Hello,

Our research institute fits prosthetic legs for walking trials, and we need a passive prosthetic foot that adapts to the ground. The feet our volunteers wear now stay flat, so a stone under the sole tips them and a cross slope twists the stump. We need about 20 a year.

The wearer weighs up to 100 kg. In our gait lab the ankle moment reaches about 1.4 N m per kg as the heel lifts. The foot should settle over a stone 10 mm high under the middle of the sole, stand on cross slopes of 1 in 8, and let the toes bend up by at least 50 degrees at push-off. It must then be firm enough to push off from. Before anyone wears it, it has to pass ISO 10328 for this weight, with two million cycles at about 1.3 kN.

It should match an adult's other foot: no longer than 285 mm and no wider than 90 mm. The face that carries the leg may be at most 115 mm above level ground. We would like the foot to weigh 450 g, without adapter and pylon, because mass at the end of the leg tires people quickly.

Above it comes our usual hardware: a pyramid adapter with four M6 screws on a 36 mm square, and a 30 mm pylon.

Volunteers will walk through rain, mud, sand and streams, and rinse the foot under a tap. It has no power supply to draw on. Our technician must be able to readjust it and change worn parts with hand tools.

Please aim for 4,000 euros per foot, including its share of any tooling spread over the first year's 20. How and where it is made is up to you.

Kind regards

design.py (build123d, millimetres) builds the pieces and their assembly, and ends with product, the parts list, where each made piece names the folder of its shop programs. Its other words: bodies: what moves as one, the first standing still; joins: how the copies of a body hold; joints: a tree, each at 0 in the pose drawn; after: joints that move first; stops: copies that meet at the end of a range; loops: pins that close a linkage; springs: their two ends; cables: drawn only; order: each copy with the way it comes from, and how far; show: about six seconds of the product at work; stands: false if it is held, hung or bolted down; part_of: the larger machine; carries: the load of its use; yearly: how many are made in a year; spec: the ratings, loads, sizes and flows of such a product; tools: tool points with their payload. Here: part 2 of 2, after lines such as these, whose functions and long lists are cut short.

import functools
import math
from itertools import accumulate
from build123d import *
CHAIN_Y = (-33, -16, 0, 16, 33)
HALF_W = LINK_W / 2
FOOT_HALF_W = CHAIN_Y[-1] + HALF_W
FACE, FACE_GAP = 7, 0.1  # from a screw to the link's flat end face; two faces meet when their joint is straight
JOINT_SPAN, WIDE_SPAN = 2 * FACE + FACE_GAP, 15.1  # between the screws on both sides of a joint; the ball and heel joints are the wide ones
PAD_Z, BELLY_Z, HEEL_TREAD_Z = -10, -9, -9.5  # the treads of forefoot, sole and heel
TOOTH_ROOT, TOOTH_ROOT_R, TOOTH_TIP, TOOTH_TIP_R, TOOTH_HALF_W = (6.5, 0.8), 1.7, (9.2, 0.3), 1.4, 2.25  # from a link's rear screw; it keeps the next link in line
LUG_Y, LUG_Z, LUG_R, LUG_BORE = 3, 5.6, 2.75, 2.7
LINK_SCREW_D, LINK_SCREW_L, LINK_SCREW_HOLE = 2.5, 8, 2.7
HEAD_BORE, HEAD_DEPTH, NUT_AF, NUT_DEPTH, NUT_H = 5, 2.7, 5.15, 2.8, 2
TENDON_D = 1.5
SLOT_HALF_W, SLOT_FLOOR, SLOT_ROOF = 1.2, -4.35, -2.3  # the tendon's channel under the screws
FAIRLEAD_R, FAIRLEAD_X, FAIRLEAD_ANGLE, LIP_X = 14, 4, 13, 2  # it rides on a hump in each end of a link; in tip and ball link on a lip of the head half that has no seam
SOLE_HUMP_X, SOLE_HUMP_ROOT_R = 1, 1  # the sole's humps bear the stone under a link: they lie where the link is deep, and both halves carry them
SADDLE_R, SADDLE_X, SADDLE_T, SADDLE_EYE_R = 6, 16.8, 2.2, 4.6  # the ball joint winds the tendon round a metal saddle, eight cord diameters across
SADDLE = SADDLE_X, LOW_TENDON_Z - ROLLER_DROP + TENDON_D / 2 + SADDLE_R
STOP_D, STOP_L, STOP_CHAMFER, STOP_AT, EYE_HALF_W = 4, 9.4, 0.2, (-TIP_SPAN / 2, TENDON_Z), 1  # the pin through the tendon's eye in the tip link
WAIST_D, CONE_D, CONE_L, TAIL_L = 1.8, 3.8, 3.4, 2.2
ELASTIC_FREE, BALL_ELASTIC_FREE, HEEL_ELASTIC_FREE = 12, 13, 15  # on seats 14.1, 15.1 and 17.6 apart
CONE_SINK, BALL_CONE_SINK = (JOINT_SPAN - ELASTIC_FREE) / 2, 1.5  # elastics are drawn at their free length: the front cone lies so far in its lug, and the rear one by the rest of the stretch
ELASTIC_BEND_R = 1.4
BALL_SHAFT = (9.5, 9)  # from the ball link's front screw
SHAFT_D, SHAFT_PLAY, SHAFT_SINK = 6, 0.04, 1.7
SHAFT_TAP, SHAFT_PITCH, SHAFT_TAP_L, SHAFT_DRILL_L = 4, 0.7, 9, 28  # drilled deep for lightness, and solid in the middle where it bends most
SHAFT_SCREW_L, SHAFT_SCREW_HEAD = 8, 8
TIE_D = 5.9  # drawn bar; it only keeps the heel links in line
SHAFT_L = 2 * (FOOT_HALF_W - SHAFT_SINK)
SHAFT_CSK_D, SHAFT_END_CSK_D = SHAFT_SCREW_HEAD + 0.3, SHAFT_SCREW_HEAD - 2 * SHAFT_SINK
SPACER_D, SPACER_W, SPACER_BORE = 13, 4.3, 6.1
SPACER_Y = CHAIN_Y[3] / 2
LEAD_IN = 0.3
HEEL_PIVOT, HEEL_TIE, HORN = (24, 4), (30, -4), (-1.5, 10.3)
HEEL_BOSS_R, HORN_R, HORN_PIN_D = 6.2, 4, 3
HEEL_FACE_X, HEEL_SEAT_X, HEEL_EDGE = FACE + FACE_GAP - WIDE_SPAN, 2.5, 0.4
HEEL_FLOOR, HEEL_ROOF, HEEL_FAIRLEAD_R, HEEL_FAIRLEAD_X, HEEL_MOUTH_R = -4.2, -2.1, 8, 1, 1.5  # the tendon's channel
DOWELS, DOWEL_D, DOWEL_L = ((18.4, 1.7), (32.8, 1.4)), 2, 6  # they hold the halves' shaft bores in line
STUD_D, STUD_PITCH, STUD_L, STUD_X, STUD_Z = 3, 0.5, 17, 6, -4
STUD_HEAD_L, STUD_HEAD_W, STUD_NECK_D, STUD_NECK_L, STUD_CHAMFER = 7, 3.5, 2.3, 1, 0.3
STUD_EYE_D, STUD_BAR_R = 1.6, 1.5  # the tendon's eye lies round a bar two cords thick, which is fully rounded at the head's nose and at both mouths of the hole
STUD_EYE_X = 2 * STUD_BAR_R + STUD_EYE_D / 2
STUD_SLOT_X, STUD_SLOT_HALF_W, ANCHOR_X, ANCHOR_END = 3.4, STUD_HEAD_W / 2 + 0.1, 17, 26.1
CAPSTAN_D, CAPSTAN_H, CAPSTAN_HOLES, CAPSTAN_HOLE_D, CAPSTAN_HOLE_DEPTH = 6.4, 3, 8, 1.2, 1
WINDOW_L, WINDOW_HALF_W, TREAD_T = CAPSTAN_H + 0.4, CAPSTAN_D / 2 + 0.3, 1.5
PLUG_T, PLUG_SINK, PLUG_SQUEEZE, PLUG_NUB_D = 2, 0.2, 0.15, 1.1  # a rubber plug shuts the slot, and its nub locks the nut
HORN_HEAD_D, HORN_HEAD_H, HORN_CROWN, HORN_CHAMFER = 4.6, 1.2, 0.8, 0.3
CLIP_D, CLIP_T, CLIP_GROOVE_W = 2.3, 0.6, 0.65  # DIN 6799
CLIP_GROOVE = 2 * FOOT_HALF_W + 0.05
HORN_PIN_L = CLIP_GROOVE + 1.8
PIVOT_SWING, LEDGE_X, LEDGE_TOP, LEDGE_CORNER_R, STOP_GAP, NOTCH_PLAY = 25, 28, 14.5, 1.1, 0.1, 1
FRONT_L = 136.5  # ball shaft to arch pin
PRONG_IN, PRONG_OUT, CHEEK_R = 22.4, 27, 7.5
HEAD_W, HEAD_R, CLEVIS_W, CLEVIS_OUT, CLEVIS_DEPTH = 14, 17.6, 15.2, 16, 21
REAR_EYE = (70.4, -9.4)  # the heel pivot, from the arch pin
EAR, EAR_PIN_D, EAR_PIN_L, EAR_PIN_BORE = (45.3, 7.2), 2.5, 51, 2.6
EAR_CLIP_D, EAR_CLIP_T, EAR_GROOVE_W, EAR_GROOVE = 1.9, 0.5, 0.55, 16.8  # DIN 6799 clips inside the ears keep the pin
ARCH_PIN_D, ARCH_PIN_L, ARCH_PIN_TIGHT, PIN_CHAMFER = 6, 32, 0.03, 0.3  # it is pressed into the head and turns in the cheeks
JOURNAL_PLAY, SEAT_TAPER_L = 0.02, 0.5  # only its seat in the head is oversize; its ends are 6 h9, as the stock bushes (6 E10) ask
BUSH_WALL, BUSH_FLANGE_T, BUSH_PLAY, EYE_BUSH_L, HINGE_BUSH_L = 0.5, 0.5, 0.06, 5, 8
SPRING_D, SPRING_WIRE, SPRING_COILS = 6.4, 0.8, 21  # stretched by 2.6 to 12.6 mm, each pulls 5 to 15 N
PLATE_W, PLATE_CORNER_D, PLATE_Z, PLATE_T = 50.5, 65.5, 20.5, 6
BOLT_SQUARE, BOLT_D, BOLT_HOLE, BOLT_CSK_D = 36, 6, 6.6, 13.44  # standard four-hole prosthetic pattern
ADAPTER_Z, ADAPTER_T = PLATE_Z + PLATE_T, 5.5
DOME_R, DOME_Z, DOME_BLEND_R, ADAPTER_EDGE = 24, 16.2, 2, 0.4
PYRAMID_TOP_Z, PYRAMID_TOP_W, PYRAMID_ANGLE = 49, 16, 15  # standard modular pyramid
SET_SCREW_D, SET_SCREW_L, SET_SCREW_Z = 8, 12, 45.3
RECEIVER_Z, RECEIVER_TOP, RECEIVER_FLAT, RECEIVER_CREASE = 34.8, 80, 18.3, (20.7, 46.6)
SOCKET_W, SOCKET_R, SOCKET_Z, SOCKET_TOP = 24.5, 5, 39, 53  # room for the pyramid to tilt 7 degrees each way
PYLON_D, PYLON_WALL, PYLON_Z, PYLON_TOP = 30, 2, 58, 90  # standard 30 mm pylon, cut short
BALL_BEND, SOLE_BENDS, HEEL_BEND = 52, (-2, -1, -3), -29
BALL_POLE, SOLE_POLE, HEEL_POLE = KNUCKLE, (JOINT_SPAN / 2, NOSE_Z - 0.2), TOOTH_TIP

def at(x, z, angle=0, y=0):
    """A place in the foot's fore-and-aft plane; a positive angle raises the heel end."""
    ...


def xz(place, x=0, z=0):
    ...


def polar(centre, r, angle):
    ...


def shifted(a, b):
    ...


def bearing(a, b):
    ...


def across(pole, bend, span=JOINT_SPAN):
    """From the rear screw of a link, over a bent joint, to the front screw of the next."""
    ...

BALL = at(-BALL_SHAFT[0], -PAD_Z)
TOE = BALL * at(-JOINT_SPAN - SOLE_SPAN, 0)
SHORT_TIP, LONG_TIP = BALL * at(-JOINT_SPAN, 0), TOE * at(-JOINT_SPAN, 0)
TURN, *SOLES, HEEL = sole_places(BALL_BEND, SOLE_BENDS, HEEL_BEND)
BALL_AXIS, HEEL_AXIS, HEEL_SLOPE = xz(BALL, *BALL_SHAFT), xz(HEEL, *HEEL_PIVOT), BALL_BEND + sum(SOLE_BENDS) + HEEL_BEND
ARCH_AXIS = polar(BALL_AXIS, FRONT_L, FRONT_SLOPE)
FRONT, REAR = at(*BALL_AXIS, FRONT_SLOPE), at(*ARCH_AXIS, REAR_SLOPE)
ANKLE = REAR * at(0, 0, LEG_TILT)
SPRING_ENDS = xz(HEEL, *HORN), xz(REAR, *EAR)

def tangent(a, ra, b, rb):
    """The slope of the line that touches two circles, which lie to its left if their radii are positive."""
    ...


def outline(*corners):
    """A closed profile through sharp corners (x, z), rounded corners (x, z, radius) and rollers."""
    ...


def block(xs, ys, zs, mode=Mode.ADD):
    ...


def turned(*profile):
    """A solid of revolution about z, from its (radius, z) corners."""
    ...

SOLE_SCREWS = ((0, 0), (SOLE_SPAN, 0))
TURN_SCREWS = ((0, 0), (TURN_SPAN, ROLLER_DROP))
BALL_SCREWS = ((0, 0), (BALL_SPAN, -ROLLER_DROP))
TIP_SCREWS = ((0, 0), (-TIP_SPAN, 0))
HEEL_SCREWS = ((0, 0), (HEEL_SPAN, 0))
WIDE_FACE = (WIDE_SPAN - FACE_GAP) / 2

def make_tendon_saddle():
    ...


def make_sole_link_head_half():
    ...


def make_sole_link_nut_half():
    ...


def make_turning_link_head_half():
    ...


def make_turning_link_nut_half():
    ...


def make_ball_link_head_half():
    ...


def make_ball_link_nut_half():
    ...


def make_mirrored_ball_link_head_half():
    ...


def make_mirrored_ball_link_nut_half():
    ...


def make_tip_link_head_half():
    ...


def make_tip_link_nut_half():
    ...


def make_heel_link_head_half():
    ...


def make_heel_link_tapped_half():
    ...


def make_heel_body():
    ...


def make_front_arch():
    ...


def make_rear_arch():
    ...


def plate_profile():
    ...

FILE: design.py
def make_pyramid_adapter():
    top = ADAPTER_Z + ADAPTER_T
    with BuildPart() as part:
        extrude(Plane.XY.offset(ADAPTER_Z) * plate_profile(), amount=ADAPTER_T)
        fillet(part.faces().sort_by(Axis.Z)[-1].edges(), ADAPTER_EDGE)
        foot = math.sqrt((DOME_R + DOME_BLEND_R) ** 2 - (top + DOME_BLEND_R - DOME_Z) ** 2), top + DOME_BLEND_R
        with BuildSketch(Plane.XZ):
            with Locations((0, DOME_Z)):
                Circle(DOME_R)
            add(outline((0, DOME_Z), (foot[0], top), foot))
            with Locations(foot):
                Circle(DOME_BLEND_R, mode=Mode.SUBTRACT)
            with Locations((0, top)):
                Rectangle(DOME_R, DOME_R, align=Align.MIN, mode=Mode.INTERSECT)
        revolve(axis=Axis.Z)
        with BuildSketch(Plane.XY.offset(top + 2.4), mode=Mode.PRIVATE) as scoop:
            SlotCenterToCenter(17, 12)
            split(bisect_by=Plane.XZ)
        scallop = revolve(scoop.sketch, Axis((0, 0, top + 2.4), (1, 0, 0)), mode=Mode.PRIVATE)
        with Locations(*[Rot(0, 0, a) * Pos(0, PLATE_W / 2 - 1, 0) for a in range(0, 360, 90)]):
            add(scallop, mode=Mode.SUBTRACT)
        with BuildSketch(Plane.XY.offset(PYRAMID_TOP_Z)):
            Rectangle(PYRAMID_TOP_W, PYRAMID_TOP_W)
        extrude(amount=12, dir=(0, 0, -1), taper=PYRAMID_ANGLE)
        with Locations((0, 0, ADAPTER_Z)):
            Cone(15, 7, 8, align=(Align.CENTER, Align.CENTER, Align.MIN), mode=Mode.SUBTRACT)
        with Locations((0, 0, top)), GridLocations(BOLT_SQUARE, BOLT_SQUARE, 2, 2):
            CounterSinkHole(BOLT_HOLE / 2, BOLT_CSK_D / 2, counter_sink_angle=90)
    return part.part


SET_SCREW_R = PYRAMID_TOP_W / 2 - (PYRAMID_TOP_Z - SET_SCREW_Z) * math.tan(math.radians(PYRAMID_ANGLE))
SET_SCREWS = [Rot(0, 0, a) * Pos(SET_SCREW_R, 0, SET_SCREW_Z) * Rot(0, 90 + PYRAMID_ANGLE, 0) * Pos(0, 0, SET_SCREW_L) for a in range(0, 360, 90)]


def make_pylon_receiver():
    with BuildPart() as part:
        turned((12, RECEIVER_Z), (16.4, RECEIVER_Z, 0.5), (19.6, 41.4, 20), RECEIVER_CREASE, (17.3, 55.5, 30), (17.3, RECEIVER_TOP, 0.5), (PYLON_D / 2, RECEIVER_TOP), (PYLON_D / 2, PYLON_Z), (12, PYLON_Z))
        with Locations((0, 0, DOME_Z)):
            Sphere(DOME_R, mode=Mode.SUBTRACT)
        with BuildSketch(Plane.XY.offset(SOCKET_Z)):
            RectangleRounded(SOCKET_W, SOCKET_W, SOCKET_R)
        extrude(amount=SOCKET_TOP - SOCKET_Z, mode=Mode.SUBTRACT)
        with PolarLocations(RECEIVER_FLAT + 3, 4, start_angle=45), Locations((0, 0, SET_SCREW_Z)):
            Box(6, 30, 30, mode=Mode.SUBTRACT)
        with Locations(*SET_SCREWS):
            Cylinder(SET_SCREW_D / 2, 2 * SET_SCREW_L - 4, mode=Mode.SUBTRACT)
            Cone(SET_SCREW_D / 2, SET_SCREW_D / 2 + 3, 3, align=(Align.CENTER, Align.CENTER, Align.MIN), mode=Mode.SUBTRACT)
    return part.part


def make_pylon():
    with BuildPart() as part:
        turned((PYLON_D / 2 - PYLON_WALL, PYLON_Z), (PYLON_D / 2 - 0.02, PYLON_Z), (PYLON_D / 2 - 0.02, PYLON_TOP), (PYLON_D / 2 - PYLON_WALL, PYLON_TOP))
    return part.part


# ---------------------------------------------------------------- elastics and springs
def elastic_end(seat, sink):
    """The cone that seats on a lug, and its tail."""
    with Locations(seat * Rot(0, 90, 0) * Pos(0, 0, -sink)):
        Cone(CONE_D / 2, WAIST_D / 2, CONE_L, align=(Align.CENTER, Align.CENTER, Align.MIN))
        Cylinder(WAIST_D / 2, CONE_L + TAIL_L, align=(Align.CENTER, Align.CENTER, Align.MIN))


def elastic(free, sink, *path):
    """As moulded, along its path from seat to seat through the mouths of the two lugs."""
    with BuildPart() as part:
        with BuildLine(Plane.XZ) as way:
            FilletPolyline(*path, radius=ELASTIC_BEND_R) if len(path) > 2 else Line(*path)
        with BuildSketch(Plane(way.wire() @ 0, z_dir=way.wire() % 0)):
            Circle(WAIST_D / 2)
        sweep(path=way.wire())
        elastic_end(at(*path[0], bearing(path[1], path[0])), sink)
        elastic_end(at(*path[-1], bearing(path[-2], path[-1])), way.wire().length - free - sink)
    return part.part


@functools.cache
def make_elastic():
    return elastic(ELASTIC_FREE, CONE_SINK, (-JOINT_SPAN / 2, 0), (JOINT_SPAN / 2, 0))


@functools.cache
def make_ball_elastic():
    """Fitted, it is 2.1 mm stretched in the straight joint and 8.7 at toe-off, where it pulls 5 N."""
    # It is moulded with the joint's bend, which its own pull straightens
    behind = across(BALL_POLE, BALL_BEND, WIDE_SPAN)
    return elastic(BALL_ELASTIC_FREE, BALL_CONE_SINK, (0, -LUG_Z), (WIDE_FACE + 0.3, -LUG_Z), xz(behind, -WIDE_FACE - 0.3, -LUG_Z), xz(behind, 0, -LUG_Z))


@functools.cache
def make_heel_elastic():
    """Fitted, it is 2.6 mm stretched in the straight joint and 5.2 at toe-off, where it pulls 3 N."""
    # It is moulded with the joint's bend, which its own pull straightens
    behind = across(HEEL_POLE, HEEL_BEND, WIDE_SPAN)
    return elastic(HEEL_ELASTIC_FREE, CONE_SINK, (0, LUG_Z), (FACE + 0.3, LUG_Z), xz(behind, 0.7 - FACE, LUG_Z), xz(behind, HEEL_SEAT_X, LUG_Z))


@functools.cache
def make_slot_plug():
    """In the heel link's tread, drawn as it comes from the mould."""
    floor, half, wide = HEEL_TREAD_Z + PLUG_SINK, STUD_SLOT_HALF_W + PLUG_SQUEEZE, WINDOW_HALF_W + PLUG_SQUEEZE
    with BuildPart() as part:
        block((STUD_SLOT_X, ANCHOR_END), (-half, half), (floor, floor + PLUG_T))
        block((ANCHOR_X, ANCHOR_X + WINDOW_L), (-wide, wide), (floor, floor + PLUG_T))
        with Locations((ANCHOR_X + CAPSTAN_H / 2, 0, floor + PLUG_T)):
            Cylinder(PLUG_NUB_D / 2, CAPSTAN_HOLE_DEPTH - 0.1, align=(Align.CENTER, Align.CENTER, Align.MIN))
    return part.part


@functools.cache
def make_heel_spring():
    """An extension spring with an eye at each end, stretched from the horn pin to the ear pin."""
    r, span = (SPRING_D - SPRING_WIRE) / 2, math.dist(*SPRING_ENDS)
    low, high = r - (SPRING_WIRE + HORN_PIN_D) / 2, span - r + (SPRING_WIRE + EAR_PIN_D) / 2
    z0, z1, steps = low + r + 1.2, high - r - 1.2, SPRING_COILS * 8
    eye_turns = [math.radians(a) for a in range(125, 421, 37)]
    way = [(r * math.cos(t), 0, low + r * math.sin(t)) for t in eye_turns]
    way += [(-r * math.cos(math.tau * k / 8), r * math.sin(math.tau * k / 8), z0 + (z1 - z0) * k / steps) for k in range(1, steps)]
    way += [(r * math.cos(t), 0, high - r * math.sin(t)) for t in eye_turns[::-1]]
    with BuildPart() as part:
        with BuildLine() as wire:
            Spline(*way)
        with BuildSketch(Plane(wire.line @ 0, z_dir=wire.line % 0)):
            Circle(SPRING_WIRE / 2)
        sweep(path=wire.line, is_frenet=True)
    return part.part


# ---------------------------------------------------------------- turned pieces, along z
@functools.cache
def make_tendon_stop():
    r, end, c = STOP_D / 2, STOP_L / 2, STOP_CHAMFER
    with BuildPart() as part:
        turned((0, -end), (r, -end), (r, end - c), (r - c, end), (0, end))
    return part.part


@functools.cache
def make_tendon_stud():
    """Of square bar; the tendon is spliced through the eye in its head, and meets no edge there."""
    r, neck, shank = STUD_D / 2, STUD_NECK_D / 2, STUD_HEAD_L + STUD_NECK_L
    half, throat = STUD_HEAD_W / 2, STUD_EYE_D / 2
    flare = [(half, throat, STUD_BAR_R), (half, STUD_EYE_X), (half + 1, STUD_EYE_X), (half + 1, 0)]
    with BuildPart() as part:
        Box(STUD_HEAD_W, STUD_HEAD_W, STUD_HEAD_L, align=(Align.CENTER, Align.CENTER, Align.MIN))
        fillet(part.faces().sort_by(Axis.Z)[0].edges().filter_by(Axis.Y), STUD_BAR_R)
        turned((0, STUD_HEAD_L), (neck, STUD_HEAD_L), (neck, shank), (r, shank), (r, STUD_L - STUD_CHAMFER), (r - STUD_CHAMFER, STUD_L), (0, STUD_L))
        hole = outline(*flare, *[(-x, *rest) for x, *rest in flare[::-1]])
        revolve(Plane.XZ * Pos(0, STUD_EYE_X) * hole, Axis((0, 0, STUD_EYE_X), (1, 0, 0)), mode=Mode.SUBTRACT)
    return part.part


@functools.cache
def make_capstan_nut():
    with BuildPart() as part:
        Cylinder(CAPSTAN_D / 2, CAPSTAN_H)
        Hole(STUD_D / 2)
        with PolarLocations(CAPSTAN_D / 2, CAPSTAN_HOLES), Locations(Rot(0, 90, 0)):
            Cylinder(CAPSTAN_HOLE_D / 2, 2 * CAPSTAN_HOLE_DEPTH, mode=Mode.SUBTRACT)
    return part.part


@functools.cache
def make_spacer():
    with BuildPart() as part:
        Cylinder(SPACER_D / 2, SPACER_W)
        Hole(SPACER_BORE / 2)
    return part.part


@functools.cache
def shaft(d):
    """Tapped at both ends; the screws seat in its countersinks, so that the links stay free."""
    end, r, core = SHAFT_L / 2, d / 2, (SHAFT_TAP - SHAFT_PITCH) / 2
    sink = (SHAFT_END_CSK_D - SHAFT_TAP) / 2
    half = [(0, end - SHAFT_DRILL_L), (core, end - SHAFT_DRILL_L), (core, end - SHAFT_TAP_L), (SHAFT_TAP / 2, end - SHAFT_TAP_L), (SHAFT_TAP / 2, end - sink), (SHAFT_END_CSK_D / 2, end), (r - LEAD_IN, end), (r, end - LEAD_IN)]
    with BuildPart() as part:
        turned(*half, *[(x, -z) for x, z in half[::-1]])
    return part.part


def make_shaft():
    return shaft(SHAFT_D - SHAFT_PLAY)


def make_tie_shaft():
    return shaft(TIE_D)

def arch_pin_flank():
    """Its ground outline as (radius, z): a journal at each end, and a taper up to the seat between them."""
    seat, journal = (ARCH_PIN_D + ARCH_PIN_TIGHT) / 2, (ARCH_PIN_D - JOURNAL_PLAY) / 2
    half = [(seat, HEAD_W / 2 - SEAT_TAPER_L), (journal, HEAD_W / 2), (journal, ARCH_PIN_L / 2 - PIN_CHAMFER), (journal - PIN_CHAMFER, ARCH_PIN_L / 2)]
    return [*[(r, -z) for r, z in half[::-1]], *half]


@functools.cache
def make_arch_pin():
    with BuildPart() as part:
        turned((0, -ARCH_PIN_L / 2), *arch_pin_flank(), (0, ARCH_PIN_L / 2))
    return part.part


@functools.cache
def make_ear_pin():
    r, root, end, c = EAR_PIN_D / 2, EAR_CLIP_D / 2, EAR_PIN_L / 2, PIN_CHAMFER
    half = [(0, end), (r - c, end), (r, end - c), (r, EAR_GROOVE + EAR_GROOVE_W), (root, EAR_GROOVE + EAR_GROOVE_W), (root, EAR_GROOVE), (r, EAR_GROOVE)]
    with BuildPart() as part:
        turned(*half, *[(x, -z) for x, z in half[::-1]])
    return part.part


@functools.cache
def make_horn_pin():
    r, head, far = HORN_PIN_D / 2, HORN_HEAD_D / 2, CLIP_GROOVE + CLIP_GROOVE_W
    with BuildPart() as part:
        turned((0, -HORN_HEAD_H), (head - HORN_CROWN, -HORN_HEAD_H), (head, HORN_CROWN - HORN_HEAD_H), (head, 0), (r, 0), (r, CLIP_GROOVE), (CLIP_D / 2, CLIP_GROOVE), (CLIP_D / 2, far),
               (r, far), (r, HORN_PIN_L - HORN_CHAMFER), (r - HORN_CHAMFER, HORN_PIN_L), (0, HORN_PIN_L))
    return part.part


# ---------------------------------------------------------------- standard parts, along z
def hex_socket(z, af, depth):
    extrude(Plane.XY.offset(z) * outline(*[polar((0, 0), af / math.sqrt(3), a) for a in range(0, 360, 60)]), amount=depth, dir=(0, 0, -1), mode=Mode.SUBTRACT)


def shank(d, length):
    return (d / 2, -length + d / 10), (d / 2 - d / 10, -length), (0, -length)


@functools.cache
def make_link_screw():
    d = LINK_SCREW_D
    with BuildPart() as part:
        turned((0, d), (2.05, d), (2.25, d - 0.2), (2.25, 0), (d / 2, 0), *shank(d, LINK_SCREW_L))
        hex_socket(d, 2, 1.4)
    return part.part


@functools.cache
def countersunk_screw(d, length, head, socket):
    with BuildPart() as part:
        turned((0, 0), (head / 2, 0), (d / 2, (d - head) / 2), *shank(d, length))
        hex_socket(0, socket, 0.44 * d)
    return part.part


@functools.cache
def make_set_screw():
    with BuildPart() as part:
        turned((0, 0), (SET_SCREW_D / 2 - 0.6, 0), (SET_SCREW_D / 2, -0.6), (SET_SCREW_D / 2, -SET_SCREW_L + 0.6), (SET_SCREW_D / 2 - 0.6, -SET_SCREW_L), (0, -SET_SCREW_L))
        hex_socket(0, 4, 4.7)
    return part.part


@functools.cache
def make_link_nut():
    with BuildPart() as part:
        turned((LINK_SCREW_D / 2, 0), (2.5, 0), (2.9, 0.3), (2.9, NUT_H - 0.3), (2.5, NUT_H), (LINK_SCREW_D / 2, NUT_H))
        extrude(outline(*[polar((0, 0), 5 / math.sqrt(3), a) for a in range(30, 390, 60)]), amount=NUT_H, mode=Mode.INTERSECT)
    return part.part


@functools.cache
def bush(d, length):
    """A flanged polymer bearing; its flange stands on z = 0."""
    bore, outer, rim = (d + BUSH_PLAY) / 2, d / 2 + BUSH_WALL, d / 2 + 2.5
    with BuildPart() as part:
        turned((bore, BUSH_FLANGE_T), (rim, BUSH_FLANGE_T), (rim, 0), (outer, 0), (outer, BUSH_FLANGE_T - length), (bore, BUSH_FLANGE_T - length))
    return part.part


@functools.cache
def clip(groove, outside, thickness):
    with BuildPart() as part:
        with BuildSketch():
            Circle(outside / 2)
            Circle(groove / 2, mode=Mode.SUBTRACT)
            Rectangle(outside, 0.84 * groove, align=(Align.MIN, Align.CENTER), mode=Mode.SUBTRACT)
        extrude(amount=thickness)
    return part.part


@functools.cache
def make_dowel():
    with BuildPart() as part:
        Cylinder(DOWEL_D / 2, DOWEL_L, align=(Align.CENTER, Align.CENTER, Align.MIN))
        chamfer(part.edges().filter_by(GeomType.CIRCLE), DOWEL_D / 10)
    return part.part


# ---------------------------------------------------------------- the chains, toe to heel
class Link:
    def __init__(self, chain, name, kind, place, screws):
        self.chain, self.kind, self.screws, self.place = chain, kind, screws, Pos(0, CHAIN_Y[chain - 1], 0) * place
        self.name, self.body = f"{name} {chain}", "heel" if kind == "Heel" and chain != 3 else f"{name} {chain}"
        self.side = 1 if kind == "Mirrored ball" else -1  # where its screws' heads lie

    def point(self, x, z, y=0):
        return list((self.place * Pos(x, y, z)).position)

    def fitting(self, screw, depth, side):
        """On a screw's axis, so deep under one side face, with z pointing out."""
        return self.place * Pos(screw[0], side * (HALF_W - depth), screw[1]) * Rot(-90 * side, 0, 0)


def chain(k):
    toes = [Link(k, "tip", "Tip", LONG_TIP, TIP_SCREWS[::-1]), Link(k, "toe", "Sole", TOE, SOLE_SCREWS)] if 1 < k < 5 else [Link(k, "tip", "Tip", SHORT_TIP, TIP_SCREWS[::-1])]
    return [*toes, Link(k, "ball", "Mirrored ball" if k == 5 else "Ball", BALL, BALL_SCREWS), Link(k, "turning", "Turning", TURN, TURN_SCREWS),
            *[Link(k, name, "Sole", place, SOLE_SCREWS) for name, place in zip(("fore sole", "mid sole", "hind sole"), SOLES)], Link(k, "heel link", "Heel", HEEL, HEEL_SCREWS)]


CHAINS = [chain(k) for k in range(1, 6)]
LINKS = [link for links in CHAINS for link in links]
PAIRS = [pair for links in CHAINS for pair in zip(links, links[1:])]
KINDS = {kind: [link for link in LINKS if link.kind == kind] for kind in ("Tip", "Sole", "Ball", "Mirrored ball", "Turning", "Heel")}
SCREWS = [(link, screw) for link in LINKS for screw in link.screws]
NUTS = [(link, screw) for link, screw in SCREWS if link.kind != "Heel"]
BALLS = [link for link in LINKS if link.name.startswith("ball")]
ELASTICS = {name: [(a, b, y) for a, b in PAIRS for y in (-LUG_Y, LUG_Y) if {"Turning": "Ball elastic", "Heel": "Heel elastic"}.get(b.kind, "Elastic") == name]
            for name in ("Elastic", "Ball elastic", "Heel elastic")}


def straight_elastic_place(a, b, y):
    p, q = xz(a.place, a.screws[1][0], a.screws[1][1] + LUG_Z), xz(b.place, 0, LUG_Z)
    return at((p[0] + q[0]) / 2, (p[1] + q[1]) / 2, bearing(p, q), CHAIN_Y[a.chain - 1] + y)


def on_axis(frame, centre, y, side=1):
    """On a cross axis, at y, with z pointing to that side."""
    return frame * Pos(centre[0], y, centre[1]) * Rot(-90 * side, 0, 0)


def along_x(frame, x, z):
    return frame * Pos(x, 0, z) * Rot(0, 90, 0)


SIDES = (-1, 1)
SHAFTS = [(BALL, BALL_SHAFT), (HEEL, HEEL_PIVOT), (HEEL, HEEL_TIE)]
BOLTS = [(x * BOLT_SQUARE / 2, y * BOLT_SQUARE / 2) for x in SIDES for y in SIDES]
SPRING = at(*SPRING_ENDS[0], bearing(*SPRING_ENDS) - 90)

if __name__ == "__main__":
    assembly = Compound(children=[
        FRONT * make_front_arch(),  # Front arch-1
        REAR * make_rear_arch(),  # Rear arch-1
        HEEL * make_heel_body(),  # Heel body-1
        ANKLE * make_pyramid_adapter(),  # Pyramid adapter-1
        ANKLE * make_pylon_receiver(),  # Pylon receiver-1
        ANKLE * make_pylon(),  # Pylon-1
        *[link.place * make_tip_link_head_half() for link in KINDS["Tip"]],  # Tip link head half
        *[link.place * make_tip_link_nut_half() for link in KINDS["Tip"]],  # Tip link nut half
        *[link.place * make_sole_link_head_half() for link in KINDS["Sole"]],  # Sole link head half
        *[link.place * make_sole_link_nut_half() for link in KINDS["Sole"]],  # Sole link nut half
        *[link.place * make_ball_link_head_half() for link in KINDS["Ball"]],  # Ball link head half
        *[link.place * make_ball_link_nut_half() for link in KINDS["Ball"]],  # Ball link nut half
        *[link.place * make_mirrored_ball_link_head_half() for link in KINDS["Mirrored ball"]],  # Mirrored ball link head half
        *[link.place * make_mirrored_ball_link_nut_half() for link in KINDS["Mirrored ball"]],  # Mirrored ball link nut half
        *[link.place * make_turning_link_head_half() for link in KINDS["Turning"]],  # Turning link head half
        *[link.place * make_turning_link_nut_half() for link in KINDS["Turning"]],  # Turning link nut half
        *[link.place * make_heel_link_head_half() for link in KINDS["Heel"]],  # Heel link head half
        *[link.place * make_heel_link_tapped_half() for link in KINDS["Heel"]],  # Heel link tapped half
        *[link.fitting(screw, HEAD_DEPTH, link.side) * make_link_screw() for link, screw in SCREWS],  # Link screw
        *[link.fitting(screw, NUT_DEPTH, -link.side) * make_link_nut() for link, screw in NUTS],  # Link nut
        *[link.fitting(centre, HALF_W + DOWEL_L / 2, 1) * make_dowel() for link in KINDS["Heel"] for centre in DOWELS],  # Dowel
        *[link.place * make_tendon_saddle() for link in BALLS],  # Tendon saddle
        *[straight_elastic_place(a, b, y) * make_elastic() for a, b, y in ELASTICS["Elastic"]],  # Elastic
        *[a.place * at(*a.screws[1], 0, y) * make_ball_elastic() for a, b, y in ELASTICS["Ball elastic"]],  # Ball elastic
        *[a.place * at(*a.screws[1], 0, y) * make_heel_elastic() for a, b, y in ELASTICS["Heel elastic"]],  # Heel elastic
        *[link.fitting(STOP_AT, HALF_W, 1) * make_tendon_stop() for link in KINDS["Tip"]],  # Tendon stop
        *[along_x(link.place, STUD_X, STUD_Z) * make_tendon_stud() for link in KINDS["Heel"]],  # Tendon stud
        *[along_x(link.place, ANCHOR_X + CAPSTAN_H / 2, STUD_Z) * make_capstan_nut() for link in KINDS["Heel"]],  # Capstan nut
        *[link.place * make_slot_plug() for link in KINDS["Heel"]],  # Slot plug
        *[on_axis(frame, centre, 0) * make_shaft() for frame, centre in SHAFTS[:2]],  # Shaft
        on_axis(HEEL, HEEL_TIE, 0) * make_tie_shaft(),  # Tie shaft-1
        *[on_axis(frame, centre, side * FOOT_HALF_W, side) * countersunk_screw(SHAFT_TAP, SHAFT_SCREW_L, SHAFT_SCREW_HEAD, 2.5) for frame, centre in SHAFTS for side in SIDES],  # Shaft screw
        *[on_axis(BALL, BALL_SHAFT, side * SPACER_Y) * make_spacer() for side in SIDES],  # Spacer
        *[on_axis(frame, centre, side * PRONG_IN, -side) * bush(SHAFT_D, EYE_BUSH_L) for frame, centre in ((FRONT, (0, 0)), (REAR, REAR_EYE)) for side in SIDES],  # Eye bush
        *[on_axis(FRONT, (FRONT_L, 0), side * CLEVIS_W / 2, -side) * bush(ARCH_PIN_D, HINGE_BUSH_L) for side in SIDES],  # Hinge bush
        on_axis(REAR, (0, 0), 0) * make_arch_pin(),  # Arch pin-1
        on_axis(REAR, EAR, 0) * make_ear_pin(),  # Ear pin-1
        *[on_axis(REAR * at(*EAR, -90), (0, 0), side * (EAR_GROOVE + 0.02), side) * clip(EAR_CLIP_D, 4.5, EAR_CLIP_T) for side in SIDES],  # Ear clip
        on_axis(HEEL, HORN, -FOOT_HALF_W) * make_horn_pin(),  # Horn pin-1
        on_axis(HEEL, HORN, FOOT_HALF_W + 0.08) * clip(CLIP_D, 6, CLIP_T),  # Horn clip-1
        *[Pos(0, side * SPACER_Y, 0) * SPRING * make_heel_spring() for side in SIDES],  # Heel spring
        *[ANKLE * Pos(x, y, ADAPTER_Z + ADAPTER_T) * countersunk_screw(BOLT_D, 12, BOLT_CSK_D, 4) for x, y in BOLTS],  # Adapter screw
        *[ANKLE * place * make_set_screw() for place in SET_SCREWS],  # Set screw
    ])


# ---------------------------------------------------------------- how it holds together and moves
def names(piece, *numbers):
    return [f"{piece}-{n}" for n in numbers]


def named(piece, rows, link):
    """The copies of a piece that belong to a link."""
    return [f"{piece}-{n}" for n, row in enumerate(rows, 1) if row[0] is link]


def halves(link):
    n = KINDS[link.kind].index(link) + 1
    return f"{link.kind} link head half-{n}", f"{link.kind} link {'tapped' if link.kind == 'Heel' else 'nut'} half-{n}"


def inside(link):
    """What a link's halves are closed over."""
    k = link.chain
    return {"tip": [f"Tendon stop-{k}"], "ball": [f"Tendon saddle-{k}"], "heel link": names("Dowel", 2 * k - 1, 2 * k)}.get(link.name[:-2], [])


def adjuster(link):
    return [f"{piece}-{link.chain}" for piece in ("Tendon stud", "Capstan nut", "Slot plug") if link.kind == "Heel"]


def elastics_behind(link):
    return [name for piece, rows in ELASTICS.items() for name in named(piece, rows, link)]


def link_copies(link):
    return [*halves(link), *named("Link screw", SCREWS, link), *named("Link nut", NUTS, link), *inside(link), *adjuster(link), *elastics_behind(link)]


def way(frame, x, y, z):
    return list((frame * Pos(x, y, z)).position - frame.position)


def put(copies, direction, travel):
    return {"put": copies, "from": direction, "travel": travel}


def link_steps(link):
    """The heel link takes the tendon's stud, with its nut on, through the slot in its tread."""
    (first, second), heads, nuts, below = halves(link), [0, link.side, 0], [0, -link.side, 0], way(HEEL, 0, 0, -1)
    steps = [{"put": [first]}, put(inside(link), nuts, 8), put([second], nuts, 10), put(named("Link nut", NUTS, link), nuts, 8), put(named("Link screw", SCREWS, link), heads, 14)]
    if link.kind == "Heel":
        (stud, nut, plug), group = adjuster(link), f"adjuster {link.chain}"
        steps += [{"group": group, "steps": [{"put": [stud]}, put([nut], way(HEEL, 1, 0, 0), 8)]}, put([f"@{group}"], below, 12), put([plug], below, 6)]
    return {"group": link.name, "steps": [step for step in steps if step.get("put") != []]}


def chain_steps(links):
    """Link by link from the heel: each is strung on the tendon and tied on by its two elastics. The tip is closed over the pin in the tendon's eye."""
    steps = [link_steps(links[-1]), {"put": [f"@{links[-1].name}"]}]
    for a, b in list(zip(links, links[1:]))[::-1]:
        x, z = polar((0, 0), 1, {"Turning": 180, "Heel": 180 - HEEL_BEND / 2}.get(b.kind, bearing(TOOTH_TIP, TOOTH_ROOT)))
        steps += [link_steps(a), put([f"@{a.name}"], way(b.place, x, 0, z), 12), {"put": elastics_behind(a), "in_place": "threaded"}]
    return {"group": f"chain {links[0].chain}", "steps": steps}


def held(sole_bend, arch=None, pivot=None, but=()):
    moves = {f"{name} {k} joint": sole_bend - bend for k in range(1, 6) for name, bend in zip(SOLE_JOINTS, SOLE_BENDS)}
    return {name: move for name, move in {**moves, "arch hinge": arch, "heel pivot": pivot}.items() if move is not None and not name.startswith(but)}


def rolling_joint(a, b):
    """Between a link and the one behind it. It has no pin: a tooth or the knuckle keeps the two in line, and the tendon and the elastics keep them together."""
    name, toe = f"{a.name} joint", a.name.startswith(("tip", "toe"))
    pole, bend, limits, pose = (SOLE_POLE, 0, SOLE_LIMITS, None) if toe else ROLLING[a.name[:-2]]
    on, moves = (a, b) if a.chain == 3 and not toe else (b, a)
    return {"name": name, "type": "hinge", "on": on.body, "moves": moves.body, "at": a.point(a.screws[1][0] + pole[0], a.screws[1][1] + pole[1]), "axis": LEFT if on is a else RIGHT,
            "range": [limit - bend for limit in limits], "slack": True, **({"lifted": True} if toe else {"after": held(*pose, but=name)})}


def elastic_springs(a, b):
    z = -LUG_Z if b.kind == "Turning" else LUG_Z
    return [{"copy": name, "from": [a.body, a.point(a.screws[1][0], a.screws[1][1] + z, y)], "to": [b.body, b.point(HEEL_SEAT_X if b.kind == "Heel" else 0, z, y)]}
            for name, y in zip(elastics_behind(a), (-LUG_Y, LUG_Y))]


def guides(link):
    """The circles that the tendon bends round in a link, with a negative radius where it passes over them."""
    r, crest = TENDON_D / 2, SOLE_HUMP_X if link.kind in ("Sole", "Turning") else FAIRLEAD_X
    front, rear = [((x + way * crest, z + SLOT_FLOOR - FAIRLEAD_R), -FAIRLEAD_R - r) for (x, z), way in zip(link.screws, (-1, 1))]
    return {"Tip": [(shifted(STOP_AT, (STOP_D / 2 + r, 0)), 0), rear], "Sole": [front, rear], "Turning": [((0, SLOT_ROOF + FAIRLEAD_R), FAIRLEAD_R + r), rear],
            "Heel": [((HEEL_FAIRLEAD_X, HEEL_FLOOR - HEEL_FAIRLEAD_R), -HEEL_FAIRLEAD_R - r), ((STUD_X - r, STUD_Z), 0)]}.get(link.kind, [front, (SADDLE, SADDLE_R + r)])


def tendon(links):
    """From its eye in the tip, on the ground side of all screws and round the saddle, to its eye in the heel.

    It is set just taut at toe-off, which leaves it 0.75 mm of slack in the flat, unloaded foot."""
    tip, posts = links[0], [(link.body, xz(link.place, *centre), r) for link in links for centre, r in guides(link)]
    slopes = [tangent(p, r, q, s) for (_, p, r), (_, q, s) in zip(posts, posts[1:])]
    through = []
    for (body, centre, r), come, go in zip(posts, slopes[:1] + slopes, slopes + slopes[-1:]):
        for slope in (come, go) if abs(go - come) > 12 else ((come + go) / 2,):
            (x, z), (dx, dz) = polar(centre, r, slope - 90), polar((0, 0), 1, slope)
            through.append([body, [x, CHAIN_Y[tip.chain - 1], z], [dx, 0, dz]])
    return {"d": TENDON_D, "finish": "grey plastic", "through": through}


def stance(ball_bend, sole_bends, heel_bend, easing=0):
    moves = {f"{name} {k} joint": bend * (1 - easing * abs(k - 3)) - drawn for k in range(1, 6) for name, bend, drawn in zip(SOLE_JOINTS, sole_bends, SOLE_BENDS)}
    return {"ball 3 joint": ball_bend - BALL_BEND, **moves, "hind sole 3 joint": heel_bend - HEEL_BEND}


def made(folder, material, finish, **more):
    return {"folder": folder, "material": material, "finish": finish, **more}


def thread(d, pitch, start, end, male=False):
    return {"male": male, "d": d, "pitch": pitch, "from": list(start), "to": list(end)}


# A joint stops when it is straight, on its flat end faces; the other end of its range is how far it bends in use, and has no stop
BALL_LIMITS, TURN_LIMITS, SOLE_LIMITS, HEEL_LIMITS = (0, 65), (-20, 0), (-25, 0), (-30, 0)
SOLE_JOINTS, STRAIGHT = ("turning", "fore sole", "mid sole"), (0, 0, 0)
ROLLING = {"ball": (BALL_POLE, BALL_BEND, BALL_LIMITS, (0, None, -8)), "turning": (SOLE_POLE, SOLE_BENDS[0], TURN_LIMITS, (0, -5, -15)),
           "fore sole": (SOLE_POLE, SOLE_BENDS[1], SOLE_LIMITS, (0, -3, -10)), "mid sole": (SOLE_POLE, SOLE_BENDS[2], SOLE_LIMITS, (0, -3, -4)),
           "hind sole": (HEEL_POLE, HEEL_BEND, HEEL_LIMITS, (-1, 0.5))}
ALLOY, TITANIUM, PIN_STEEL = "aluminium 7075-T6", "titanium grade 2", "stainless steel 420"
LEFT, RIGHT = [0, -1, 0], [0, 1, 0]
BALL_AT, HEEL_AT, ARCH_AT = ([x, 0, z] for x, z in (BALL_AXIS, HEEL_AXIS, ARCH_AXIS))
# Spacers, the ball shaft and the spring pins are free to turn, springs and elastics stretch between two bodies, and the set screws tilt the receiver
# on its dome to align the leg. Each is listed with one body
BODIES = {"ball 3": ["Shaft-1", *names("Shaft screw", 1, 2), *names("Spacer", 1, 2)],
          "front arch": ["Front arch-1", *names("Eye bush", 1, 2), *names("Hinge bush", 1, 2)],
          "rear arch": ["Rear arch-1", *names("Eye bush", 3, 4), "Arch pin-1", "Ear pin-1", *names("Ear clip", 1, 2), *names("Heel spring", 1, 2), "Pyramid adapter-1",
                        *names("Adapter screw", 1, 2, 3, 4), "Pylon receiver-1", "Pylon-1", *names("Set screw", 1, 2, 3, 4)],
          "heel": ["Heel body-1", "Shaft-2", "Tie shaft-1", *names("Shaft screw", 3, 4, 5, 6), "Horn pin-1", "Horn clip-1"]}
for link in LINKS:
    BODIES.setdefault(link.body, []).extend(link_copies(link))

product = {
    "name": "Adaptive prosthetic foot",
    "yearly": 20,  # a research institute's series for trials
    "pieces": {
        "Front arch": made("front_arch", ALLOY, "#a2a5a7 aluminium"),
        "Rear arch": made("rear_arch", ALLOY, "#a2a5a7 aluminium"),
        "Heel body": made("heel_body", TITANIUM, "titanium"),
        "Heel link head half": made("heel_link_head_half", ALLOY, "#77746f aluminium"),
        "Heel link tapped half": made("heel_link_tapped_half", ALLOY, "#77746f aluminium"),
        **{f"{kind} link {half} half": made(f"{kind} link {half} half".lower().replace(" ", "_"), "PA12", "white plastic") for kind in KINDS if kind != "Heel" for half in ("head", "nut")},
        **{name: made(name.lower().replace(" ", "_"), "rubber EPDM", "black rubber") for name in ELASTICS},
        "Slot plug": made("slot_plug", "rubber EPDM", "black rubber"),
        "Spacer": made("spacer", "acetal (POM)", "black plastic"),
        "Tendon saddle": made("tendon_saddle", ALLOY, "#77746f aluminium"),
        "Tendon stop": made("tendon_stop", ALLOY, "aluminium"),
        "Tendon stud": made("tendon_stud", PIN_STEEL, "stainless steel", threads=[thread(STUD_D, STUD_PITCH, (0, 0, STUD_HEAD_L + STUD_NECK_L), (0, 0, STUD_L), male=True)]),
        "Capstan nut": made("capstan_nut", TITANIUM, "titanium", threads=[thread(STUD_D, STUD_PITCH, (0, 0, -CAPSTAN_H / 2), (0, 0, CAPSTAN_H / 2))]),
        "Shaft": made("shaft", PIN_STEEL, "stainless steel"),  # hardened: 270 MPa at heel-off, 520 with the whole weight on the middle link
        "Tie shaft": made("tie_shaft", ALLOY, "#77746f aluminium"),
        "Arch pin": made("arch_pin", PIN_STEEL, "stainless steel"),
        "Ear pin": made("ear_pin", PIN_STEEL, "stainless steel"),
        "Horn pin": made("horn_pin", PIN_STEEL, "stainless steel"),  # hardened: it passes the load on one heel link to the next
        "Pyramid adapter": {"bought": "four-hole prosthetic pyramid adapter, 100 kg", "material": ALLOY, "finish": "polished aluminium"},
        "Pylon receiver": {"bought": "prosthetic pyramid receiver for a 30 mm pylon", "material": ALLOY, "finish": "polished aluminium",
                           "threads": [thread(SET_SCREW_D, 1.25, place.position, (place * Pos(0, 0, -6)).position) for place in SET_SCREWS]},
        "Pylon": {"bought": "prosthetic pylon tube 30 x 2", "material": "aluminium 6061-T6", "finish": "aluminium"},
        # All screws go in with a threadlocker that suits nylon; the link screws at 0.15 N m. Titanium keeps their 142 pieces light
        "Link screw": {"bought": "ISO4762 M2.5x8", "material": TITANIUM, "finish": "polished titanium"},
        "Link nut": {"bought": "ISO4032 M2.5", "material": TITANIUM, "finish": "polished titanium"},
        "Shaft screw": {"bought": "countersunk socket screw DIN 7991 M4 x 8", "material": "stainless steel 304", "finish": "stainless steel",
                        "threads": [thread(SHAFT_TAP, SHAFT_PITCH, (0, 0, (SHAFT_TAP - SHAFT_SCREW_HEAD) / 2), (0, 0, -SHAFT_SCREW_L), male=True)]},
        "Dowel": {"bought": "ISO2338 2x6", "finish": "stainless steel"},
        "Adapter screw": {"bought": "ISO10642 M6x12", "finish": "stainless steel"},
        "Set screw": {"bought": "ISO4026 M8x12", "finish": "stainless steel"},
        "Horn clip": {"bought": "DIN6799 2.3", "finish": "stainless steel"},
        "Ear clip": {"bought": "DIN6799 1.9", "finish": "stainless steel"},
        "Eye bush": {"bought": "flanged polymer bush 6 x 7 x 5", "material": "PA6-GF30", "finish": "dark grey plastic"},
        "Hinge bush": {"bought": "flanged polymer bush 6 x 7 x 8", "material": "PA6-GF30", "finish": "dark grey plastic"},
        "Heel spring": {"bought": "extension spring 0.8 x 6.4, free length 27.2, 1.0 N/mm", "material": "stainless spring steel 301", "finish": "stainless steel"},
    },
    "bodies": BODIES,
    # The bushes come oversize for their H7 seats, and are drawn as pressed in
    "joins": [*[[f"Eye bush-{n}", arch, "press"] for n, arch in enumerate(["Front arch-1"] * 2 + ["Rear arch-1"] * 2, 1)], *[[name, "Front arch-1", "press"] for name in names("Hinge bush", 1, 2)],
              ["Arch pin-1", "Rear arch-1", "press"], ["Pylon-1", "Pylon receiver-1", "glue"], *[[adjuster(link)[-1], halves(link)[0], "press"] for link in KINDS["Heel"]]],
    "joints": [
        *[rolling_joint(a, b) for a, b in PAIRS if a.chain == 3],
        # Ball shaft and arch hinge have no stops of their own: their ranges are what the sole and its tendons let them do
        {"name": "ball shaft", "type": "hinge", "on": "ball 3", "moves": "front arch", "at": BALL_AT, "axis": LEFT, "range": [-51, 18], "after": held(0, pivot=-8, but="mid sole")},
        {"name": "arch hinge", "type": "hinge", "on": "front arch", "moves": "rear arch", "at": ARCH_AT, "axis": RIGHT, "range": [-10.8, 2.5], "after": held(0, pivot=-8)},
        {"name": "heel pivot", "type": "hinge", "on": "rear arch", "moves": "heel", "at": HEEL_AT, "axis": RIGHT, "range": [-PIVOT_SWING, 0], "after": held(-1, arch=0.6)},
        *[rolling_joint(a, b) for a, b in PAIRS[::-1] if a.chain != 3],
    ],
    "stops": [{"joint": "heel pivot", "at": end, "between": [copy, "Rear arch-1"]} for end, copy in ((-PIVOT_SWING, "Heel body-1"), (0, "Heel link head half-2"))],
    "loops": [*[{"between": ["heel link 3", "heel"], "at": CHAINS[2][-1].point(*centre), "axis": LEFT} for centre in (HEEL_PIVOT, HEEL_TIE)],
              *[{"between": ["ball 3", f"ball {k}"], "at": [BALL_AT[0], CHAIN_Y[k - 1], BALL_AT[2]], "axis": LEFT} for k in (1, 2, 4, 5)]],
    "springs": [{"copy": f"Heel spring-{n}", "from": ["heel", [SPRING_ENDS[0][0], side * SPACER_Y, SPRING_ENDS[0][1]]], "to": ["rear arch", [SPRING_ENDS[1][0], side * SPACER_Y, SPRING_ENDS[1][1]]]}
                for n, side in enumerate(SIDES, 1)] + [spring for a, b in PAIRS for spring in elastic_springs(a, b)],
    # The foot is passive: it has no supply, board, motor or sensor. Its only cables are the five tendons.
    "cables": [tendon(links) for links in CHAINS],
    # Each tendon is spliced to its stud, and its soft front eye is drawn through the closed links. To change it, only its tip link is opened and its plug pulled.
    "order": [
        chain_steps(CHAINS[2]), {"put": ["@chain 3"]},
        put(["Spacer-1"], LEFT, 10), put(["Spacer-2"], RIGHT, 10),
        chain_steps(CHAINS[1]), put(["@chain 2"], LEFT, 15), chain_steps(CHAINS[3]), put(["@chain 4"], RIGHT, 15),
        {"group": "front arch", "steps": [{"put": ["Front arch-1"]}, put(["Eye bush-1"], RIGHT, 8), put(["Eye bush-2"], LEFT, 8), put(["Hinge bush-1"], RIGHT, 8), put(["Hinge bush-2"], LEFT, 8)]},
        put(["@front arch"], way(FRONT, 1, 0, 1), 30),
        chain_steps(CHAINS[0]), put(["@chain 1"], LEFT, 15), chain_steps(CHAINS[4]), put(["@chain 5"], RIGHT, 15),
        put(["Shaft-1"], LEFT, 85), put(["Shaft screw-1"], LEFT, 12), put(["Shaft screw-2"], RIGHT, 12),
        put(names("Heel spring", 1, 2), way(SPRING, 0, 0, 1), 30), put(["Horn pin-1"], LEFT, 85), put(["Horn clip-1"], way(HEEL, -1, 0, 0), 8),
        {"group": "rear arch", "steps": [{"put": ["Rear arch-1"]}, put(["Eye bush-3"], RIGHT, 8), put(["Eye bush-4"], LEFT, 8)]},
        put(["@rear arch"], way(SPRING, 0, 0, 1), 45), put(["Arch pin-1"], RIGHT, 40),
        put(["Ear pin-1"], LEFT, 60), put(names("Ear clip", 1, 2), way(REAR, 0, 0, 1), 8),
        put(["Heel body-1"], way(HEEL, 1, 0, 0), 30),
        put(["Shaft-2"], LEFT, 85), put(["Shaft screw-3"], LEFT, 12), put(["Shaft screw-4"], RIGHT, 12),
        put(["Tie shaft-1"], LEFT, 85), put(["Shaft screw-5"], LEFT, 12), put(["Shaft screw-6"], RIGHT, 12),
        put(["Pyramid adapter-1"], way(ANKLE, 0, 0, 1), 15), put(names("Adapter screw", 1, 2, 3, 4), way(ANKLE, 0, 0, 1), 20),
        {"group": "pylon", "steps": [{"put": ["Pylon receiver-1"]}, put(["Pylon-1"], way(ANKLE, 0, 0, 1), 30)]},
        put(["@pylon"], way(ANKLE, 0, 0, 1), 25),
        *[put([f"Set screw-{n}"], way(ANKLE * place, 0, 0, 1), 16) for n, place in enumerate(SET_SCREWS, 1)],
    ],
    "show": [{"move": stance(0, STRAIGHT, 0), "seconds": 1.5}, {"move": stance(18, (-5.5, -12.5, -11), -4, easing=0.1), "seconds": 1.1}, {"move": stance(0, STRAIGHT, 0), "seconds": 1.1},
             {"move": stance(60, SOLE_BENDS, HEEL_LIMITS[0]), "seconds": 1.6}, {"move": stance(BALL_BEND, SOLE_BENDS, HEEL_BEND), "seconds": 0.7}],
    "tools": [{"on": "Pyramid adapter-1", "at": list((ANKLE * Pos(0, 0, PYRAMID_TOP_Z)).position), "payload_kg": 100}],
    "carries": [{"on": ["Pylon-1"], "newtons": 981}],
    "stands": False,
    "part_of": "prosthetic leg",
    # 450 g for the foot, and 128 g for the pyramid adapter, receiver, pylon stub and their screws, as they are drawn with it
    "spec": {"grams": 450 + 128},
}
